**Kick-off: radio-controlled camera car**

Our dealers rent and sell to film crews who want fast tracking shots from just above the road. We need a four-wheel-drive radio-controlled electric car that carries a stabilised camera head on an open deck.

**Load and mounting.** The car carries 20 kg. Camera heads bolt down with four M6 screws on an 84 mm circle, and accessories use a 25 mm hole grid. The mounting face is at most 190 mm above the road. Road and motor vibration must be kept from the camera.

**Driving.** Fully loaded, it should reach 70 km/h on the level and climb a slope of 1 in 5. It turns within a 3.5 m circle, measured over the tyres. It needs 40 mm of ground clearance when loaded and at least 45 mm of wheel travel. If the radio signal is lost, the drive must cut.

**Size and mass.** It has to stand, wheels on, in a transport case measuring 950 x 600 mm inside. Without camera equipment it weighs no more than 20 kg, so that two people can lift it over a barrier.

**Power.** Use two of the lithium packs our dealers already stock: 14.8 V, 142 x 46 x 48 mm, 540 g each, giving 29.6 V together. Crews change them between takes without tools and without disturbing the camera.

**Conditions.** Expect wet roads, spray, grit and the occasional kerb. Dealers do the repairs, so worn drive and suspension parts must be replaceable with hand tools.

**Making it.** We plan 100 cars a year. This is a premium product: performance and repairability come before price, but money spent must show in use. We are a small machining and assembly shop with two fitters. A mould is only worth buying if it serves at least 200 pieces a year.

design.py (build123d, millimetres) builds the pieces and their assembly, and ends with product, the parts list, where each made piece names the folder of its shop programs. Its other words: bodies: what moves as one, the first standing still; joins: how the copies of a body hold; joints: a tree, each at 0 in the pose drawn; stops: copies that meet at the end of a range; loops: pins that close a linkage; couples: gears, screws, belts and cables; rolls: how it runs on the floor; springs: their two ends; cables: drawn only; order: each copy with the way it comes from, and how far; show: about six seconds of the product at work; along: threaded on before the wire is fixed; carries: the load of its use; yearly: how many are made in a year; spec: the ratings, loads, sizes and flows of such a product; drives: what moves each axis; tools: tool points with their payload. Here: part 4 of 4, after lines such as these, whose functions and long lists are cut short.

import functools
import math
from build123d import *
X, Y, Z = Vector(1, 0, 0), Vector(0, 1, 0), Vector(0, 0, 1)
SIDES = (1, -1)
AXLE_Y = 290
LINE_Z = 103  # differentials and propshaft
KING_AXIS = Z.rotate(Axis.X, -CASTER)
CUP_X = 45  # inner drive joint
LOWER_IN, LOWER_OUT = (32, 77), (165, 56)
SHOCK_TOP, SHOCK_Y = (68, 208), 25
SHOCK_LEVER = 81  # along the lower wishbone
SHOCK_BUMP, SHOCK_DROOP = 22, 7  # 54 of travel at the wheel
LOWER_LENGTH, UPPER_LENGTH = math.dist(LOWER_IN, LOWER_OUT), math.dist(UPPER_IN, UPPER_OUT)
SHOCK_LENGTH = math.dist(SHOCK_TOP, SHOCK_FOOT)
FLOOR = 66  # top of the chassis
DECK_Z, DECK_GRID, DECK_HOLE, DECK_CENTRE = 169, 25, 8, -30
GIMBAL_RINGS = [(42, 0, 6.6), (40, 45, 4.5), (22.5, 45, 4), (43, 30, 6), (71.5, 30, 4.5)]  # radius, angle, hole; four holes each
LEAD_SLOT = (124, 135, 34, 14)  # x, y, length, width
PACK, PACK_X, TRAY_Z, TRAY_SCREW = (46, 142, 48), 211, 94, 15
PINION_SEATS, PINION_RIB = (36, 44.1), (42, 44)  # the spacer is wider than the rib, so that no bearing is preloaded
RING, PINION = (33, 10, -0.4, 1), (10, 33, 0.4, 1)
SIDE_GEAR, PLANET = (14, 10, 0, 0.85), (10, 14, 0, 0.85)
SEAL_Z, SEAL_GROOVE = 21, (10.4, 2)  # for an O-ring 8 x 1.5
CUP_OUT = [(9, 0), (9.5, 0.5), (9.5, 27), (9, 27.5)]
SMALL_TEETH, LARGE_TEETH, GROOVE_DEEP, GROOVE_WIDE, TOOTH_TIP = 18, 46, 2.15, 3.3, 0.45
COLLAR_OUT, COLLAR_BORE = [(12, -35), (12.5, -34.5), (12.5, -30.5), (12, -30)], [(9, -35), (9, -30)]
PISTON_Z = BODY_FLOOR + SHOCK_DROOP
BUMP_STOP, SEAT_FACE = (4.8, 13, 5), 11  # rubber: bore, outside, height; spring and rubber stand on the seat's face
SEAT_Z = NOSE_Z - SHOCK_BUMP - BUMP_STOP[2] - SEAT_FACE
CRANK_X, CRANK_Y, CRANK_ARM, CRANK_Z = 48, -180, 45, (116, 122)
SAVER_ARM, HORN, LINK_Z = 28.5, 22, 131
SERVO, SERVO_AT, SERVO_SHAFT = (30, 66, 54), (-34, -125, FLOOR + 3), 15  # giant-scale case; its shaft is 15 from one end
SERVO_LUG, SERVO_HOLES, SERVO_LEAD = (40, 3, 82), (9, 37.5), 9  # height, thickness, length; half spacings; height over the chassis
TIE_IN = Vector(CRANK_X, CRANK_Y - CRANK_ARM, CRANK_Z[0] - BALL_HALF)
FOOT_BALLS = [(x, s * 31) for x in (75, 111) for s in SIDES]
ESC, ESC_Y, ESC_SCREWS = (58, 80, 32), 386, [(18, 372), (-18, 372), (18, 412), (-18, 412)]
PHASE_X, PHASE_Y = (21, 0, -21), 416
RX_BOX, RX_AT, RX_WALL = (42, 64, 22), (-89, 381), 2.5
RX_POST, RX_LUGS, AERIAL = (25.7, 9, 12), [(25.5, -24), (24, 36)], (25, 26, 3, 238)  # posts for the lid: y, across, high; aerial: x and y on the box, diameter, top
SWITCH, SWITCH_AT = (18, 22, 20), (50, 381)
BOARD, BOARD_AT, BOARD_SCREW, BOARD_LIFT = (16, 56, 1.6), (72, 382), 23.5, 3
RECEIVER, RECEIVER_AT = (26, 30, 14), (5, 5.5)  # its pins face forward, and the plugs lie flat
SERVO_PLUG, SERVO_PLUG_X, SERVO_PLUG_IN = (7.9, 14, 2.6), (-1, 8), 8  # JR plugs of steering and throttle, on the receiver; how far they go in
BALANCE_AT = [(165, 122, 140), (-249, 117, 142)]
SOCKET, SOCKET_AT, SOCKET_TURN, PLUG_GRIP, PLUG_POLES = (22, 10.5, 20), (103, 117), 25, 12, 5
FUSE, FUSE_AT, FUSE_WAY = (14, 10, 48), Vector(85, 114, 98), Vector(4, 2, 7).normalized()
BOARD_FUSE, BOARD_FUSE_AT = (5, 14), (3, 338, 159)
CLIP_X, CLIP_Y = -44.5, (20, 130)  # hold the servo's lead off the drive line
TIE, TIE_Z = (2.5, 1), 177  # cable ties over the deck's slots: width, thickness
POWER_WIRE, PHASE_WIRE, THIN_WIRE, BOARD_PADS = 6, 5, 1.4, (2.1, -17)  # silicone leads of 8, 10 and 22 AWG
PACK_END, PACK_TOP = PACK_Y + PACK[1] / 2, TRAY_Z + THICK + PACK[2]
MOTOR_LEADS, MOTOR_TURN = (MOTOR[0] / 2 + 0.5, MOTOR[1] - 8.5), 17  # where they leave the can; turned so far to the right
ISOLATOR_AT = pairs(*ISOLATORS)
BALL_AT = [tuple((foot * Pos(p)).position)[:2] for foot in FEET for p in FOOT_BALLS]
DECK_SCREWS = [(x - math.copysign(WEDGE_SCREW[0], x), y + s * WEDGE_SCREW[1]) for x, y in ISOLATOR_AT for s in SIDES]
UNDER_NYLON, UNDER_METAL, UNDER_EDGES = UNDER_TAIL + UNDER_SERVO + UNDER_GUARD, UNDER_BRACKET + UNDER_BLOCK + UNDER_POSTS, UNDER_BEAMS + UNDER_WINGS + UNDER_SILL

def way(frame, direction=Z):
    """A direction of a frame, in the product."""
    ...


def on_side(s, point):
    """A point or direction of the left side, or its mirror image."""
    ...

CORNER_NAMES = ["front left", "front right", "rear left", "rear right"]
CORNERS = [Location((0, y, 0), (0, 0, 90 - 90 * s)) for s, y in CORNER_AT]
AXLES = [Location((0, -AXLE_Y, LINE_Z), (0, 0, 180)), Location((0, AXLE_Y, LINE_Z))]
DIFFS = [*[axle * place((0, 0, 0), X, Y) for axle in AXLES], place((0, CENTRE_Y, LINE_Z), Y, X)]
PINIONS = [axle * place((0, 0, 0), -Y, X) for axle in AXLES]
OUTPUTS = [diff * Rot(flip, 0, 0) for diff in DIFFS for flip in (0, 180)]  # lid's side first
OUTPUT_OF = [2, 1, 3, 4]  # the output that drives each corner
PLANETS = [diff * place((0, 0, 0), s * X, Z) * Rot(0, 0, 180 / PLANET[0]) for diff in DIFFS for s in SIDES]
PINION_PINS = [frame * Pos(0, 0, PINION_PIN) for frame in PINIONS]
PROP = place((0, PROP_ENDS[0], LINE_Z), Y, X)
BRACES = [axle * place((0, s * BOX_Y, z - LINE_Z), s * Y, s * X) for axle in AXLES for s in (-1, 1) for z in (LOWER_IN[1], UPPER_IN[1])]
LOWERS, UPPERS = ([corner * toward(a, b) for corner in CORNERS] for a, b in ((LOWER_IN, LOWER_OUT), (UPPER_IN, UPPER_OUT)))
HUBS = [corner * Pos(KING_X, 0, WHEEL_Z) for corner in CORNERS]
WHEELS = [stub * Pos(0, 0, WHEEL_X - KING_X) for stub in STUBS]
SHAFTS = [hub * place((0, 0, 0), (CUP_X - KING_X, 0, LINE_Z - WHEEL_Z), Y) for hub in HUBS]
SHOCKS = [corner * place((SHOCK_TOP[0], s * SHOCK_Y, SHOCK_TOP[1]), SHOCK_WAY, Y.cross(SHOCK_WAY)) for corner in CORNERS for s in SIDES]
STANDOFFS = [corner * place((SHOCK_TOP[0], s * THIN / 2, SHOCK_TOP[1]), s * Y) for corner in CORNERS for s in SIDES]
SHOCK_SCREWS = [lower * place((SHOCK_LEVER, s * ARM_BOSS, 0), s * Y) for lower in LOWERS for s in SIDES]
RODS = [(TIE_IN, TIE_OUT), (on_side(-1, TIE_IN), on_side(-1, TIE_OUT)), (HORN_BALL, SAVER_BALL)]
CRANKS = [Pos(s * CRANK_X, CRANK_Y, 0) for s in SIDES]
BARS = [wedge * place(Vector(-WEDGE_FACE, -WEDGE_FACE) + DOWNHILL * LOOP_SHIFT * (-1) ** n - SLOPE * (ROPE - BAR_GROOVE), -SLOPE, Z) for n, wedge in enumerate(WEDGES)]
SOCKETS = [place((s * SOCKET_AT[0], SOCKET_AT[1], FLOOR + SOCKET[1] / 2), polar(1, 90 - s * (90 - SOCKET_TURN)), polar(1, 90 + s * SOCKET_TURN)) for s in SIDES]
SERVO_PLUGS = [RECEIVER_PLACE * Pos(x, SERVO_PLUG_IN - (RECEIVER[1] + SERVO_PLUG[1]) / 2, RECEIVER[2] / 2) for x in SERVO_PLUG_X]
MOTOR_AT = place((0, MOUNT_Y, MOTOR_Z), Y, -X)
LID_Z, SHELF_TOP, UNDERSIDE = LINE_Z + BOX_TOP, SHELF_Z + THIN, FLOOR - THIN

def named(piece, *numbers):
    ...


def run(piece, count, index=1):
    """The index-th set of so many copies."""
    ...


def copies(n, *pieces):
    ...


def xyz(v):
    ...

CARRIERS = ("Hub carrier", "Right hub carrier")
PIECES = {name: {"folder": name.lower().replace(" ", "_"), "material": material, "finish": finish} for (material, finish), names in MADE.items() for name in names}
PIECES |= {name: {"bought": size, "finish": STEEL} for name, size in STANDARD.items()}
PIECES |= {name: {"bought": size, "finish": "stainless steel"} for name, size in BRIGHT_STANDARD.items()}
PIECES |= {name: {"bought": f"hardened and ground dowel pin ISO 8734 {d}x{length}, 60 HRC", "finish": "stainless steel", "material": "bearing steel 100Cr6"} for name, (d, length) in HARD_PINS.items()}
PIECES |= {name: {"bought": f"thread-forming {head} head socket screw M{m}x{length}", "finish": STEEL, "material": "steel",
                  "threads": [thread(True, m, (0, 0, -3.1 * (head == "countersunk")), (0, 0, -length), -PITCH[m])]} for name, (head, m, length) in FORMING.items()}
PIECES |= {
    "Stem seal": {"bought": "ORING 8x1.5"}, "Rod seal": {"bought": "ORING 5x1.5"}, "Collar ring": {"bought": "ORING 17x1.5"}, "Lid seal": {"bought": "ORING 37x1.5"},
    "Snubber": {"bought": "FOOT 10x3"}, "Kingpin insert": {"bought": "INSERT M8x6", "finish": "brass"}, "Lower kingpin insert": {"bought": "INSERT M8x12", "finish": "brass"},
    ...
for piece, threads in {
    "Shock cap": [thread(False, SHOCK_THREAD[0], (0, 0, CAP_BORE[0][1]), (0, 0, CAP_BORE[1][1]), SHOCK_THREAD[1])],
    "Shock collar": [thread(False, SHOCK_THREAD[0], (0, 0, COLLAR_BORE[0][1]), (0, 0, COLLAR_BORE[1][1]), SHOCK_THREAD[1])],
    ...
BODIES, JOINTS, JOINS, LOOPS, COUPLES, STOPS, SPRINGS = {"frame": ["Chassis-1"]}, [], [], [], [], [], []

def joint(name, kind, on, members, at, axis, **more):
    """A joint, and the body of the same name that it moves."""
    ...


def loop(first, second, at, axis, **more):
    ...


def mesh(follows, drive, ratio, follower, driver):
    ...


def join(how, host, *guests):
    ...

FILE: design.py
def arm_angle(stroke):
    """How far a lower wishbone rises, in degrees, when its shocks shorten by the stroke."""
    reach = math.dist(LOWER_IN, SHOCK_TOP)
    corner = [math.acos((reach ** 2 + SHOCK_LEVER ** 2 - length ** 2) / (2 * reach * SHOCK_LEVER)) for length in (SHOCK_LENGTH, SHOCK_LENGTH - stroke)]
    return round(math.degrees(corner[0] - corner[1]), 2)


# Motor, belt and the three differentials
DIFF_NAMES = ["front differential", "rear differential", "centre differential"]
OUTPUT_NAMES = ["front right output", "front left output", "rear left output", "rear right output", "rearward output", "forward output"]
LIDS = ["Ring gear-1", "Ring gear-2", "Large pulley-1"]
joint("motor", "hinge", "frame", copies(1, "Motor rotor", "Motor pulley", "Pulley flange", "Pulley screw"), MOTOR_AT, Y)
join("press", "Motor pulley-1", "Pulley flange-1")
COUPLES.append({"follows": "centre differential", "drive": "motor", "between": ["Large pulley-1", "Motor pulley-1"], "belt": "Belt-1"})
for n, (name, frame, lid) in enumerate(zip(DIFF_NAMES, DIFFS, LIDS), 1):
    joint(name, "hinge", "frame", [lid, *copies(n, "Differential case", "Planet pin", "Lid seal"), *run("Differential screw", 4, n), *run("Stem seal", 2, n), *run("Planet shim", 2, n),
                                   *run("Differential bearing inner", 2, n)], frame, way(frame))
    join("press", f"Differential case-{n}", f"Planet pin-{n}", f"Differential bearing inner-{2 * n}")
    join("press", lid, f"Differential bearing inner-{2 * n - 1}")
    for k in (2 * n - 1, 2 * n):
        joint(OUTPUT_NAMES[k - 1], "hinge", name, copies(k, "Side gear", "Side gear shim", "Drive cup", "Cup pin"), OUTPUTS[k - 1] * Pos(0, 0, SEAL_Z), way(frame))
        joint(f"planet {k}", "hinge", name, [f"Planet gear-{k}"], PLANETS[k - 1] * Pos(0, 0, 14), way(PLANETS[k - 1]))
        mesh(f"planet {k}", OUTPUT_NAMES[2 * n - 2], -SIDE_GEAR[0] / PLANET[0], f"Planet gear-{k}", f"Side gear-{2 * n - 1}")
        join("press", f"Side gear-{k}", f"Cup pin-{k}")
    mesh(OUTPUT_NAMES[2 * n - 1], f"planet {2 * n - 1}", PLANET[0] / SIDE_GEAR[0], f"Side gear-{2 * n}", f"Planet gear-{2 * n - 1}")
BODIES["forward output"] += ["Propshaft-1", *run("Propshaft end", 2), *run("Tube pin", 2), *run("Propshaft pin", 2)]
for n, (name, coupling) in enumerate((("front pinion", ["Drive cup-7"]), ("rear pinion", [])), 1):
    joint(name, "hinge", "frame", [*copies(n, "Pinion", "Pinion spacer", "Pinion pin"), *coupling, *run("Pinion bearing inner", 2, n)], PINIONS[n - 1] * Pos(0, 0, PINION_SEATS[1]), way(PINIONS[n - 1]))
    join("press", f"Pinion-{n}", f"Pinion pin-{n}", *run("Pinion bearing inner", 2, n))
    join("press", f"Propshaft end-{n}", *copies(n, "Propshaft pin", "Tube pin"))
    join("press", f"Gearbox case-{n}", *run("Gearbox dowel", 2, n))
    mesh(DIFF_NAMES[n - 1], name, -PINION[0] / RING[0], f"Ring gear-{n}", f"Pinion-{n}")
loop("front pinion", "forward output", PROP * Pos(CUP_OUT[0][0] - 1, 0, 0), X, type="slot", along=xyz(Y))
loop("rearward output", "rear pinion", PINION_PINS[1] * Pos(CUP_OUT[0][0] - 1, 0, 0), X, type="slot", along=xyz(Y))

# The four corners
for n, (name, corner, out) in enumerate(zip(CORNER_NAMES, CORNERS, OUTPUT_OF), 1):
    lower, upper, hub, wheel = (f"{name} {part}" for part in ("wishbone", "upper wishbone", "hub", "wheel"))
    pins, outward, front = way(corner, -Y), way(corner, X), n < 3
    races = run("Hub bearing outer", 2, n)
    joint(lower, "hinge", "frame", [*copies(n, "Lower wishbone", "Outer pin"), *run("Pin clip", 2, n), *run("Shock screw", 2, n), *run("Eye sleeve", 2, n)], LOWERS[n - 1], pins,
          range=[arm_angle(-SHOCK_DROOP), arm_angle(SHOCK_BUMP)], lifted=True, holds_by="load", **({"after": {"steering": 0}} if front else {}))
    joint(hub, "hinge", lower, [f"Link screw-{n}", *([f"{CARRIERS[n - 1]}-1", *copies(n, "Kingpin", "Lower kingpin", "Kingpin insert", "Lower kingpin insert")] if front else [f"Upright-{n - 2}", *races])], LOWERS[n - 1] * Pos(LOWER_LENGTH, 0, 0), pins)
    joint(upper, "hinge", "frame", copies(n, "Upper wishbone", "Turnbuckle", "Link end"), UPPERS[n - 1], pins)
    loop(upper, hub, UPPERS[n - 1] * Pos(UPPER_LENGTH, 0, 0), pins)
    if front:
        joint(f"{name} knuckle", "hinge", hub, [*copies(n, "Knuckle", "Ball screw", "Ball spacer"), f"Ball-{2 * n}", *run("Kingpin bush", 2, n), *races], HUBS[n - 1], KING_AXIS)
        join("press", f"Knuckle-{n}", *run("Kingpin bush", 2, n))
        join("press", f"{CARRIERS[n - 1]}-1", *copies(n, "Kingpin insert", "Lower kingpin insert"))  # hot
    join("press", f"Knuckle-{n}" if front else f"Upright-{n - 2}", *races)
    joint(wheel, "hinge", f"{name} knuckle" if front else hub, [*copies(n, "Stub axle", "Joint pin", "Hub spacer", "Hex pin", "Wheel hex", "Rim", "Tyre insert", "Tyre", "Tyre belt", "Wheel washer", "Wheel nut"),
                                                               *run("Hub bearing inner", 2, n)], WHEELS[n - 1], X)
    join("press", f"Stub axle-{n}", f"Joint pin-{n}")
    join("glue", f"Rim-{n}", f"Tyre-{n}")
    join("glue", f"Tyre-{n}", f"Tyre belt-{n}")
    joint(f"{name} drive pin", "turn-slide", OUTPUT_NAMES[out - 1], [f"Drive pin-{n}"], corner * Pos(CUP_X, 0, LINE_Z), outward, about=xyz(Z))
    joint(f"{name} half shaft", "hinge", f"{name} drive pin", [f"Half shaft-{n}", *named("Boot", n - 2) * (not front)], corner * Pos(CUP_X, 0, LINE_Z), pins)
    joint(f"{name} barrel", "hinge", f"{name} half shaft", [f"Joint barrel-{n}"], HUBS[n - 1], pins)
    for s in SIDES:  # the joint pin lies through both sides of the barrel
        loop(f"{name} barrel", wheel, HUBS[n - 1] * Pos(0, 0, 3 * s), Z)
    for k in (2 * n - 1, 2 * n):
        frame, body, rod = SHOCKS[k - 1], f"shock {k}", f"shock rod {k}"
        joint(body, "hinge", "frame", [*copies(k, "Shock cap", "Shock body", "Bladder", "Shock collar", "Collar ring", "Shock spring", "Rod guide", "Seal cap"), *run("Rod seal", 2, k)], frame, pins)
        joint(rod, "slide", body, copies(k, "Shock rod", "Piston", "Piston nut", "Spring seat", "Bump stop", "Rod end"), frame * Pos(0, 0, PISTON_Z), way(frame), range=[-SHOCK_DROOP, SHOCK_BUMP])
        loop(rod, lower, frame * Pos(0, 0, -SHOCK_LENGTH), pins)
        SPRINGS.append({"copy": f"Shock spring-{k}", "from": [rod, xyz(frame * Pos(0, 0, SEAT_Z + SEAT_FACE))], "to": [body, xyz(frame * Pos(0, 0, COLLAR_OUT[0][1]))]})
    STOPS += [{"joint": lower, "at": arm_angle(SHOCK_BUMP), "between": copies(2 * n, "Bump stop", "Seal cap")}, {"joint": lower, "at": arm_angle(-SHOCK_DROOP), "between": copies(2 * n, "Piston", "Shock body")}]

# Steering
joint("steering", "hinge", "frame", [*copies(1, "Servo shaft", "Servo horn", "Horn screw", "Horn ball screw"), "Ball-5"], (*SERVO_AT[:2], LINK_Z - 10), Z, range=[-45, 45])
joint("saver", "hinge", "frame", [*copies(1, "Saver tube", "Saver crank", "Saver arm", "Saver spring", "Saver ring"), *copies(2, "Link bush", "Crank bolt", "Crank nut"), "Ball screw-3", "Ball-3", "Ball-6"], CRANKS[1] * Pos(0, 0, LINE_Z), Z)
joint("idler", "hinge", "frame", copies(1, "Idler crank", "Link bush", "Crank bolt", "Crank nut", "Ball"), CRANKS[0] * Pos(0, 0, LINE_Z), Z)
joint("cross link", "hinge", "saver", ["Cross link-1"], (-CRANK_X, TIE_IN.Y, CRANK_Z[1] + 2), Z)
loop("cross link", "idler", (CRANK_X, TIE_IN.Y, CRANK_Z[1] + 2), Z)
for n, (name, rod, on, to) in enumerate([("left tie rod", "Tie rod-1", "idler", "front left knuckle"), ("right tie rod", "Tie rod-2", "saver", "front right knuckle"), ("servo rod", "Servo rod-1", "steering", "saver")], 1):
    start, end = RODS[n - 1]
    joint(name, "ball", on, [rod, *run("Ball end", 2, n)], start, (end - start).normalized())
    loop(name, to, end, Z, type="ball")
join("press", "Servo shaft-1", "Servo horn-1")

# What holds the fixed pieces, beside their screws
join("press", "Speed controller-1", *copies(1, "Phase plug A", "Phase plug B", "Phase plug C"))  # sprung contacts, pulled by hand
join("glue", "Shelf-1", "Power switch-1")  # foam tape
join("glue", "Receiver box-1", "Receiver-1")  # foam tape
join("glue", "Receiver box-1", "Aerial-1")
join("glue", "Chassis-1", *run("Cable clip", 2))
join("glue", "Steering plate-1", *run("Snubber", 2))
join("snap", "Deck-1", *run("Grommet", 2))
join("snap", "Rear tower-1", "Edge trim-1")
join("press", "Motor bracket-1", "Cup guard-1")
join("press", "Receiver-1", *run("Servo plug", 2))  # sprung contacts, pulled by hand
for n in range(1, len(BRACES) + 1):
    join("press", f"Pin brace-{n}", f"Hinge pin-{n}")
for n in (1, 2):
    join("tie", f"Strap-{n}", *copies(n, "Battery", "Tray"))
    join("press", f"Battery socket-{n}", f"Battery plug-{n}")  # sprung contacts, pulled by hand
ROPES = [*run("Rope loop", 4), *run("Rear rope loop", 2)]
for n, rope in enumerate(ROPES, 1):
    for bar in run("Clamp bar", 2, n):
        join("clamp", bar, rope)
    join("snap", f"Isolator foot-{n}", *run("Rubber ball", len(FOOT_BALLS), n))


# ======== Order of assembly

def put(what, direction=None, travel=40, **more):
    step = {"put": [what] if isinstance(what, str) else what, **more}
    return step if direction is None else step | {"from": xyz(direction), "travel": travel}


def group(name, *steps):
    return {"group": name, "steps": list(steps)}


def bearing_rings(use, k):
    return copies(k, f"{use} bearing inner", f"{use} bearing outer")


def differential_steps(n):
    a, x, near, far = way(DIFFS[n - 1]), way(DIFFS[n - 1], X), 2 * n - 1, 2 * n
    return [group(f"lid {n}", put(LIDS[n - 1]), put(f"Stem seal-{near}", a, 10)),
            group(DIFF_NAMES[n - 1], put(f"Differential case-{n}"), put(f"Stem seal-{far}", -a, 10), put(f"Side gear shim-{far}", a, 30), put(f"Side gear-{far}", a, 55),
                  put(run("Planet shim", 2, n), a, 20), put(run("Planet gear", 2, n), a, 30), put(f"Planet pin-{n}", x, 50), put(f"Side gear-{near}", a, 15), put(f"Side gear shim-{near}", a, 25),
                  put(f"Lid seal-{n}", a, 25), put(f"@lid {n}", a, 50), put(run("Differential screw", 4, n), a, 15),
                  *[step for k, side in ((near, a), (far, -a)) for step in (put(bearing_rings("Differential", k), side, 20), put(f"Drive cup-{k}", side, 15), put(f"Cup pin-{k}", x, 22))])]


def shock_steps(k):
    a = way(SHOCKS[k - 1])
    return [group(f"piston {k}", put(f"Shock rod-{k}"), put(f"Piston-{k}", a, 15), put(f"Piston nut-{k}", a, 8)),
            group(f"collar {k}", put(f"Shock collar-{k}"), put(f"Collar ring-{k}", a, 5)),
            group(f"shock {k}", put(f"Shock body-{k}"), put(f"Rod seal-{2 * k - 1}", -a, 15), put(f"Rod guide-{k}", -a, 15), put(f"Rod seal-{2 * k}", -a, 5), put(f"Seal cap-{k}", -a, 10),
                  put(f"@piston {k}", a, 130), put(f"@collar {k}", a, 25), put(f"Bladder-{k}", a, 15), put(f"Shock cap-{k}", a, 16), put(f"Bump stop-{k}", -a, 35), put(f"Shock spring-{k}", -a, 110),
                  put(f"Spring seat-{k}", -a, 35), put(f"Rod end-{k}", -a, 20), put(f"Eye sleeve-{k}", Y, 12), put(f"Standoff-{k}", -way(STANDOFFS[k - 1]), 15))]


def hub_steps(n):
    out, y, bone = way(HUBS[n - 1], X), way(HUBS[n - 1], Y), way(SHAFTS[n - 1])
    if n < 3:
        start, boot = [put(f"Knuckle-{n}"), put(f"Kingpin bush-{2 * n - 1}", KING_AXIS, 10), put(f"Kingpin bush-{2 * n}", -KING_AXIS, 10)], []
        aside = [group(f"carrier {n}", put(f"{CARRIERS[n - 1]}-1"), put(f"Kingpin insert-{n}", KING_AXIS, 25), put(f"Lower kingpin insert-{n}", -KING_AXIS, 25))]
        ending = [put(f"@carrier {n}", path=[xyz(-out * 18), xyz(-out * 25 + Z * 6), xyz(bone * 110)]), put(f"Kingpin-{n}", KING_AXIS, 35), put(f"Lower kingpin-{n}", -KING_AXIS, 25)]
    else:
        start, boot, aside, ending = [put(f"Upright-{n - 2}")], [put(f"Boot-{n - 2}", bone, 140)], [], []
    return [*aside, group(f"bone {n}", put(f"Half shaft-{n}"), put(f"Joint barrel-{n}", y, 18)),
            group(f"drive shaft {n}", put(f"Stub axle-{n}"), put(f"@bone {n}", -out, 20), put(f"Joint pin-{n}", Z, 25), *boot),
            group(f"hub {n}", *start, put(bearing_rings("Hub", 2 * n - 1), -out, 35), put(f"Hub spacer-{n}", out, 25), put(bearing_rings("Hub", 2 * n), out, 10),
                  put(f"@drive shaft {n}", -out, 95), put(f"Hex pin-{n}", y, 22), put(f"Wheel hex-{n}", out, 40), *ending, put(f"Drive pin-{n}", y, 20)),
            group(f"upper link {n}", put(f"Upper wishbone-{n}"), put(f"Turnbuckle-{n}", way(UPPERS[n - 1], X), 20), put(f"Link end-{n}", way(UPPERS[n - 1], X), 20)),
            group(f"tyre {n}", put(f"Tyre-{n}"), put(f"Tyre belt-{n}", in_place="wound")),
            group(f"wheel {n}", put(f"Rim-{n}"), put(f"Tyre insert-{n}", out, 80), put(f"@tyre {n}", out, 90))]


def corner_steps(n):
    out, y = way(HUBS[n - 1], X), way(HUBS[n - 1], Y)
    return [put(f"@hub {n}", out, 160), put(f"Outer pin-{n}", y, 65), put(run("Pin clip", 2, n), -Z, 12), put(f"Link screw-{n}", -Y, 30),
            *[step for k in (2 * n - 1, 2 * n) for step in (put(f"@shock {k}", way(SHOCKS[k - 1]), 175), put(f"Shock screw-{k}", way(SHOCK_SCREWS[k - 1]), 40))],
            put(f"Shock bolt-{n}", -Y, 75), put(f"Shock nut-{n}", Y, 15)]


def axle_steps(n):
    x, y, corners, braces = way(AXLES[n - 1], X), way(AXLES[n - 1], Y), (2 * n - 1, 2 * n), range(4 * n - 3, 4 * n + 1)
    coupling = [put("Drive cup-7", -y, 15), put("Pinion pin-1", x, 22)] if n == 1 else [put("Pinion pin-2", x, 20)]
    return [*differential_steps(n), *[step for c in corners for step in (*hub_steps(c), *shock_steps(2 * c - 1), *shock_steps(2 * c))],
            *[group(f"brace {k}", put(f"Pin brace-{k}"), put(f"Hinge pin-{k}", -way(BRACES[k - 1]), 12)) for k in braces],
            group(f"pinion {n}", put(f"Pinion-{n}"), put(bearing_rings("Pinion", corners[0]), -y, 30), put(f"Pinion spacer-{n}", -y, 25), put(bearing_rings("Pinion", corners[1]), -y, 30), *coupling),
            group(f"axle {n}", put(f"Gearbox case-{n}"), put(run("Gearbox dowel", 2, n), -x, 10), put(f"@{DIFF_NAMES[n - 1]}", -x, 60), put(f"@pinion {n}", -x, 80), put(f"Gearbox cover-{n}", -x, 80),
                  put(run("Gearbox screw", 3, n), -x, 25), *[put([f"Lower wishbone-{c}", f"@upper link {c}"][i], way(HUBS[c - 1], X), 30) for c in corners for i in (0, 1)],
                  put([f"@brace {k}" for k in braces[:2]], -y, 105), put(run("Brace screw", 4, 2 * n - 1), -y, 25), put([f"@brace {k}" for k in braces[2:]], y, 105), put(run("Brace screw", 4, 2 * n), y, 25),
                  put(["Front tower-1", "@rear tower"][n - 1], y, 30), put(run("Tower screw", 2, n), y, 20), *[step for c in corners for step in corner_steps(c)])]


def isolator_steps(n):
    top, bottom = 2 * n - 1, 2 * n
    down = way(BARS[top - 1])
    return [group(f"isolator foot {n}", put(f"Isolator foot-{n}"), put(f"Rope wedge-{bottom}", Z, 10), put(run("Foot screw", 2, n), -Z, 15), put(run("Rubber ball", len(FOOT_BALLS), n), -Z, 10)),
            group(f"isolator {n}", put(f"Rope wedge-{top}"), put(ROPES[n - 1], down, 20), put(f"Clamp bar-{top}", path=[xyz(down * 20), xyz(Y * 45)]), put(run("Clamp screw", 2, top), down, 20),
                  put(f"Clamp bar-{bottom}", path=[xyz(-down * 20), xyz(Y * 45)]), put(f"@isolator foot {n}", down, 20), put(run("Clamp screw", 2, bottom), -down, 20))]


def rod_steps(n, rod):
    along = (RODS[n - 1][1] - RODS[n - 1][0]).normalized()
    return group(f"rod {n}", put(rod), put(copies(2 * n - 1, "Ball end", "Ball"), -along, 15), put(copies(2 * n, "Ball end", "Ball"), along, 15))


ORDER = [
    group("rear tower", put("Rear tower-1"), put("Edge trim-1", Y, 10)), *axle_steps(1), *axle_steps(2), *differential_steps(3), *[step for n in range(1, len(ISOLATOR_AT) + 1) for step in isolator_steps(n)],
    *[rod_steps(n, rod) for n, rod in enumerate(("Tie rod-1", "Tie rod-2", "Servo rod-1"), 1)],
    *[group(f"propshaft end {n}", put(f"Propshaft end-{n}"), put(f"Propshaft pin-{n}", X, 20)) for n in (1, 2)],
    group("propshaft", put("Propshaft-1"), put("@propshaft end 1", -Y, 20), put("@propshaft end 2", Y, 20), put(run("Tube pin", 2), X, 22)),
    group("motor pulley", put("Motor pulley-1"), put("Pulley flange-1", Y, 6)),
    group("motor bracket", put("Motor bracket-1"), put("Cup guard-1", Y, 10)),
    group("saver", put("Saver arm-1"), put("Saver crank-1", path=[xyz(Z * 5), xyz(-Y * 30)]), put("Saver tube-1", Z, 65), put("Saver spring-1", -Z, 35), put("Saver ring-1", -Z, 10)),
    group("steering linkage", put("Cross link-1"), put(run("Link bush", 2), Z, 10), put(run("Crank bolt", 2), Z, 35), put("Idler crank-1", -Z, 45), put("@saver", -Z, 45),
          put(["@rod 1", "@rod 2"], -Z, 60), put(run("Crank nut", 2), -Z, 45)),
    group("receiver", put("Receiver-1"), put(run("Servo plug", 2), -Y, 10)),
    group("receiver box", put("Receiver box-1"), put("@receiver", Z, 25), put("Aerial-1", Z, 15), put("Receiver lid-1", Z, 15), put(run("Receiver lid screw", 2), -Z, 20)),
    group("shelf", put("Shelf-1"), put("Speed controller-1", Z, 10), put(run("Controller screw", 4), -Z, 12), put("@receiver box", Z, 10), put(run("Receiver box screw", 2), Z, 25), put("Power switch-1", Z, 10),
          put(run("Board spacer", 2), Z, 10), put("Warning board-1", Z, 10), put(run("Board screw", 2), Z, 12)),
    put("Chassis-1"), put("@axle 2", Z, 120), put(run("Gearbox foot screw", 4, 2), -Z, 20),
    put("@motor bracket", -Y, 30), put(run("Chassis screw", 3), -Z, 20), put("Motor stay-1", Z, 120), put(run("Stay screw", 2), -Y, 25), put(run("Stay top screw", 2), Z, 25),
    # The motor comes from behind, nose first, so that its leads pass no window
    put("@centre differential", -Y, 45), put("Motor plate-1", -Y, 20), put(run("Tension screw", 4), -Y, 20), put(copies(1, "Motor stator", "Motor rotor"), Y, 125), put(run("Motor screw", 4), -Y, 15),
    # The belt is endless: it is hung on the motor's pulley and slid over the large one, before the bearing block goes on
    put("@motor pulley", -Y, 25), put("Pulley screw-1", -X, 15), put("Belt-1", in_place="wound"),
    put("Bearing block-1", -Y, 40), put(named("Chassis screw", 4, 5), -Z, 20), put("@propshaft", -Y, 20), put("@axle 1", -Y, 120), put(run("Gearbox foot screw", 4), -Z, 20),
    put(run("Steering post", 2), Z, 20), put(named("Chassis screw", 6, 7), -Z, 20), put(run("Ball spacer", 2), KING_AXIS, 10), put("@steering linkage", Z, 170), put(run("Ball screw", 2), KING_AXIS, 28),
    put("Servo mount-1", Z, 50), put(named("Mount screw", 5, 6), -Z, 20), put(copies(1, "Servo case", "Servo shaft"), Z, 50), put(run("Servo screw", 4), Z, 20),
    put("Servo horn-1", Z, 10), put("Horn screw-1", Z, 12), put("@rod 3", Z, 20), put(["Horn ball screw-1", "Ball screw-3"], Z, 28),
    put("Steering plate-1", Y, 30), put("Nose plate-1", -Y, 40), put([*run("Post screw", 2), *run("Plate screw", 4)], Z, 20), put(run("Snubber", 2), Z, 10),
    put("Guard sill-1", X, 60), put(run("Beam", 2), Z, 80), put(run("Wing", 4), Z, 70), put(run("Edge screw", len(UNDER_EDGES)), -Z, 15),
    put("Belt guard-1", Z, 180), put(named("Mount screw", 7, 8, 9, 10), -Z, 20), put(run("Tray", 2), Z, 40), put(run("Tray screw", 4, 1), Y, 15), put(run("Tray screw", 4, 2), -Y, 15),
    put(run("Cable clip", 2), Z, 40), put(run("Battery socket", 2), Z, 40), put(run("Main fuse", 2), Z, 60),
    put("Tail block-1", Y, 60), put(run("Mount screw", 4), -Z, 20), put("@shelf", Z, 130), put(run("Shelf screw", 2), Z, 20), put(run("Bumper spacer", 2), Z, 40),
    put("Bumper-1", -Y, 70), put("Bumper-2", Y, 70), put(run("Front bumper screw", 2), -Y, 65), put(run("Rear bumper screw", 2), Y, 65), put(run("Nose screw", 2), Z, 15), put(run("Tail screw", 2), Z, 45),
    put([f"@isolator {n}" for n in range(1, len(ISOLATOR_AT) + 1)], Z, 100), put(run("Ball post", len(BALL_AT)), Z, 25), put(run("Ball post screw", len(BALL_AT)), -Z, 16),
    put("Deck-1", Z, 100), put(run("Grommet", 2), Z, 10), put(run("Deck screw", len(DECK_SCREWS)), Z, 15), put(run("Cable tie", 2), in_place="tied"), put("Board fuse-1", Z, 30),
    put(copies(1, "Phase plug A", "Phase plug B", "Phase plug C"), Z, 12),
    *[step for n, hub in enumerate(HUBS, 1) for step in (put(f"@wheel {n}", way(hub, X), 70), put(f"Wheel washer-{n}", way(hub, X), 40), put(f"Wheel nut-{n}", way(hub, X), 40))],
    put(run("Battery", 2), Z, 35), put(run("Strap", 2), in_place="tied"), *[put(f"Battery plug-{n}", way(socket), 60) for n, socket in enumerate(SOCKETS, 1)], put(run("Balance plug", 2), Z, 40),
]


# ======== Wiring

WIRE_COLOURS = {"red": "#c8372d", "black": "#1c1c1e", "white": "#e6e6e6", "grey": "#808285"}


def lead(d, colour, *points):
    """A cable that runs smoothly through the points."""
    path = [Vector(p) for p in points]
    ways = [(path[min(i + 1, len(path) - 1)] - path[max(i - 1, 0)]).normalized() for i in range(len(path))]
    return {"d": d, "finish": f"{WIRE_COLOURS[colour]} plastic", "through": [["frame", xyz(p), xyz(w)] for p, w in zip(path, ways)]}


def ribbon(colours, spread, *points):
    """Thin wires side by side."""
    return [lead(THIN_WIRE, colour, *[Vector(p) + spread * THIN_WIRE * (i - (len(colours) - 1) / 2) for p in points]) for i, colour in enumerate(colours)]


def pole_at(s, pole, along, rise=0):
    """A point in line with one pole of a pack's socket."""
    return (SOCKETS[s < 0] * Pos(pole * PLUG_POLES, 0, along)).position + Z * rise


def pack_lead(s, pole):
    """From a pack's rear face, in a loop, to its plug."""
    x, back, end = PACK_X + 13 * s + 3.2 * pole, 153 + 3.5 * pole, SOCKET[2] + PLUG_GRIP
    sag = [(x - 4, back - 8, 120), (192, back + 12, 96)] if s > 0 else [(189, back - 30, 128), (176, back - 11, 102)]
    return [*[on_side(s, p) for p in ((x, PACK_END, PACK_TOP - 8), (x - 2, 102, 139), *sag)], pole_at(s, pole, end + 30, 8), pole_at(s, pole, end + 9, 0.5), pole_at(s, pole, end)]


def riser(s, pole):
    """From a socket, or from the fuse behind it, up through the deck, over it in a slack arch, and through the rear tower."""
    x, y = LEAD_SLOT[0], LEAD_SLOT[1] - pole * POWER_WIRE / 2
    fuse_end = FUSE_AT + FUSE_WAY * FUSE[2]
    below = [on_side(s, p) for p in (fuse_end, fuse_end + FUSE_WAY * 8)] if pole > 0 else [*socket_tail(s, pole), *[on_side(s, p) for p in ((94, 106, 103), (111, 122, 126), (122, 136, 149))]]
    arch = [(118 + 3 * pole, y - 12, 204 + 6 * pole), (92 + 3 * pole, y - 6, 223 + 8 * pole), (58, 180, 224 + 7 * pole)] if s < 0 else [(117, y + 3, 202 + 4 * pole), (92, 160, 225 + 7 * pole), (60, 205, 213 + 5 * pole)]
    return [*below, *[on_side(s, p) for p in ((x, y, DECK_Z - 2), (x, y, TIE_Z + 3), *arch, (43, 250, 209 + 3.5 * pole), (38, AXLE_Y, 206 + 3.5 * pole))]]


def socket_tail(s, pole):
    return [pole_at(s, pole, along, rise) for along, rise in ((0, 0), (-8, 1.5), (-18, 13))]


ESC_FRONT, ESC_Z, BOX_NOTCH = ESC_Y - ESC[1] / 2, SHELF_TOP + 20, Vector(RX_AT[0] + 10.5, RX_AT[1] - RX_BOX[1] / 2, SHELF_TOP + RX_BOX[2] - 3)
INTO_BOX = [[BOX_NOTCH + X * x - Y * 6, BOX_NOTCH + X * x + Y * 3, *[(plug * Pos(0, -SERVO_PLUG[1] / 2 - back, rise)).position for back, rise in ((4, 0.8), (0, 0))]] for x, plug in zip((-3, 3), SERVO_PLUGS)]
SWITCH_FRONT, BOARD_TOP = SWITCH_AT[1] - SWITCH[1] / 2, SHELF_TOP + BOARD_LIFT + BOARD[2]

BOARD_PLUS, BOARD_MINUS = ((BOARD_AT[0] - s * BOARD_PADS[0], BOARD_AT[1] + BOARD_PADS[1], BOARD_TOP) for s in SIDES)
SERVO_COLOURS = ("white", "red", "black")

# Rails: 29.6 V, 200 A peak, from the two 4S packs in series. Each is unplugged to stop the car, and each has a slow 150 A fuse right behind its socket.
# 7.4 V, 8 A and 25 A peak, from the controller's regulator; the receiver's throttle lead brings it that, and its steering lead feeds the servo, 6 A at stall.
# The controller drives the motor through three phase leads, brakes it, and cuts it when the radio signal is lost or the packs run low; one pole of the push button switches it.
# The warning board watches 29.6 V at the controller's input, through a 0.5 A fuse and the push button's second pole.
CABLES = [
    *[lead(POWER_WIRE, colour, *pack_lead(s, pole)) for s in SIDES for pole, colour in zip(SIDES, ("red", "black"))],
    *[lead(POWER_WIRE, "red", *socket_tail(s, 1), on_side(s, FUSE_AT)) for s in SIDES],
    lead(POWER_WIRE, "red", *riser(-1, 1), (-35, 318, 200), (-20, 330, 168), (-16, 338, ESC_Z + 2), (-16, ESC_FRONT, ESC_Z)),
    lead(POWER_WIRE, "black", *riser(1, -1), (35, 316, 192), (20, 329, 165), (16, 338, ESC_Z + 2), (16, ESC_FRONT, ESC_Z)),
    lead(POWER_WIRE, "black", *riser(-1, -1), (-32, 316, 193), (0, 335, 190), (33, 318, 204), *reversed(riser(1, 1))),  # series link
    *[lead(PHASE_WIRE, "black", (MOTOR_AT * Rot(0, 0, -MOTOR_TURN) * Pos(-7 * k, *MOTOR_LEADS)).position, (7 * k - 17, 310, 252), (8 * k - 34, 332, 281), (9 * k - 41, 364, 289), (15 * k - 22, 399, 259),
           (x - 3, 413, 215), (x, PHASE_Y, SHELF_TOP + ESC[2] + 18)) for k, x in zip((1, 0, -1), PHASE_X)],
    *ribbon(SERVO_COLOURS, X, (SERVO_AT[0], SERVO_AT[1] + SERVO[1] - SERVO_SHAFT, FLOOR + SERVO_LEAD), (SERVO_AT[0], -56, FLOOR + SERVO_LEAD), *[(CLIP_X, y, FLOOR + 3) for y in (-10, *CLIP_Y, 150)],
            (-46.5, 180, FLOOR + 8), (-46.5, 208, 88), (-58, 229, 130),
            (-61, 231, 178), (-55, 236, 202), (-40, 262, 196), (-35, AXLE_Y - 8, 195), (-36, AXLE_Y + 10, 193), (-52, 338, 178), (-76, 338, 155), *INTO_BOX[0]),
    *ribbon(SERVO_COLOURS, X, (-24, ESC_FRONT, ESC_Z - 8), (-26, 338, ESC_Z - 6), (-50, 335, 156), (-69, 338, 154), *INTO_BOX[1]),
    *ribbon(SERVO_COLOURS, X, (SWITCH_AT[0], SWITCH_FRONT, ESC_Z - 6), (49, 358, 152), (42, 340, 158), (28, 337, ESC_Z - 4), (24, ESC_FRONT, ESC_Z - 8)),
    lead(THIN_WIRE, "red", (BOARD_FUSE_AT[0], ESC_FRONT, ESC_Z), (BOARD_FUSE_AT[0], 340, ESC_Z + 2), BOARD_FUSE_AT),
    lead(THIN_WIRE, "red", Vector(BOARD_FUSE_AT) + Z * BOARD_FUSE[1], (6, 338, 180), (20, 340, 182), (50, 343, 174), (69, 351, 158), (58, 361, 146), (55, SWITCH_FRONT, ESC_Z - 6)),
    lead(THIN_WIRE, "red", (56, SWITCH_FRONT, ESC_Z - 12), (58, 363, 138), (65, 359, 142), (69.5, 363.5, 141), BOARD_PLUS),
    lead(THIN_WIRE, "black", BOARD_MINUS, (74, 362, 150), (50, 343, 177), (20, 341, 176), (9, 340, 160), (8, ESC_FRONT, ESC_Z)),
    lead(1.2, "grey", *[(RX_AT[0] + x, RX_AT[1] + y, SHELF_TOP + 6) for x, y in ((10, RECEIVER_AT[1] + RECEIVER[1] / 2), (11.5, 24.5), (17, AERIAL[1]), (AERIAL[0] - 1, AERIAL[1]))]),  # aerial
    *[wire for s, (x, y, z) in zip(SIDES, BALANCE_AT) for wire in ribbon(("red", "white", "white", "white", "black"), X, (s * (PACK_X + 10 * (s < 0) - 10 * (s > 0)), PACK_END, PACK_TOP - 5),
                                                                         (s * (PACK_X + 12 * (s < 0) - 13 * (s > 0)), 97, PACK_TOP - 3), (x + 4, y - 13, z + 2), (x, y - 4, z))],
]

TURN = round(360 * LARGE_TEETH / SMALL_TEETH * RING[0] / PINION[0])  # of the motor, for one turn of the wheels
LEVEL = {f"{name} wishbone": 0 for name in CORNER_NAMES}


def full_lock(s):
    """The caster pushes the inner wheel down and lifts the outer one, and their springs follow."""
    inner, outer = list(LEVEL)[1::-1][::s]
    return {"steering": 45 * s, **LEVEL, inner: 1.1, outer: -0.4}


def twist(s):
    """Over rough ground: the wheels of one diagonal nearly at full bump, the others at full droop."""
    return {wishbone: arm_angle(SHOCK_BUMP - 0.5 if s * diagonal > 0 else 0.5 - SHOCK_DROOP) for wishbone, diagonal in zip(LEVEL, (1, -1, -1, 1))}


product = {
    "name": "Four-wheel-drive RC camera gimbal car", "yearly": 100, "pieces": PIECES, "bodies": BODIES, "joins": JOINS, "joints": JOINTS, "loops": LOOPS, "couples": COUPLES,
    "stops": STOPS, "springs": SPRINGS, "cables": CABLES, "order": ORDER,
    "drives": [{"joint": "motor", "by": ["Motor stator-1", "Motor rotor-1"], "rated": 1.2, "peak": 2.4, "speed": 142000},
               {"joint": "steering", "by": ["Servo case-1", "Servo shaft-1"], "rated": 2.7, "peak": 5.4, "speed": 300}],
    "rolls": {"along": [0, -1, 0], "wheels": [[f"{name} wheel", f"Tyre-{n}"] for n, name in enumerate(CORNER_NAMES, 1)], "driven_by": "rear left wheel"},
    "tools": [{"on": "Deck-1", "at": [0, DECK_CENTRE, DECK_Z], "payload_kg": 20}],
    "carries": [{"on": ["Deck-1"], "newtons": 196}],
    "show": [{"move": {"motor": TURN / 2, "steering": 0, **LEVEL}, "seconds": 1.5}, {"move": {"motor": TURN * 0.75, **full_lock(1)}, "seconds": 1},
             {"move": {"motor": TURN * 0.9, "steering": 45, **twist(1)}, "seconds": 0.7}, {"move": {"motor": TURN * 1.1, "steering": 45, **twist(-1)}, "seconds": 1},
             {"move": {"motor": TURN * 1.4, **full_lock(-1)}, "seconds": 1.5}, {"move": {"motor": TURN * 1.6, "steering": 0, **LEVEL}, "seconds": 0.8}],
    "spec": {"size": [518, 853, 253], "grams": 16900, "volts": 29.6, "mates": [["Deck-1", f"PCD {2 * GIMBAL_RINGS[0][0]}"]], "loads": [{"joint": "motor", "newton_metres": 2.4}],
             "work": [{"drive": "steering", "by": "motor", "out": "front left knuckle", "travel": 58, "newtons": 4000, "rated": 5400}]},
}
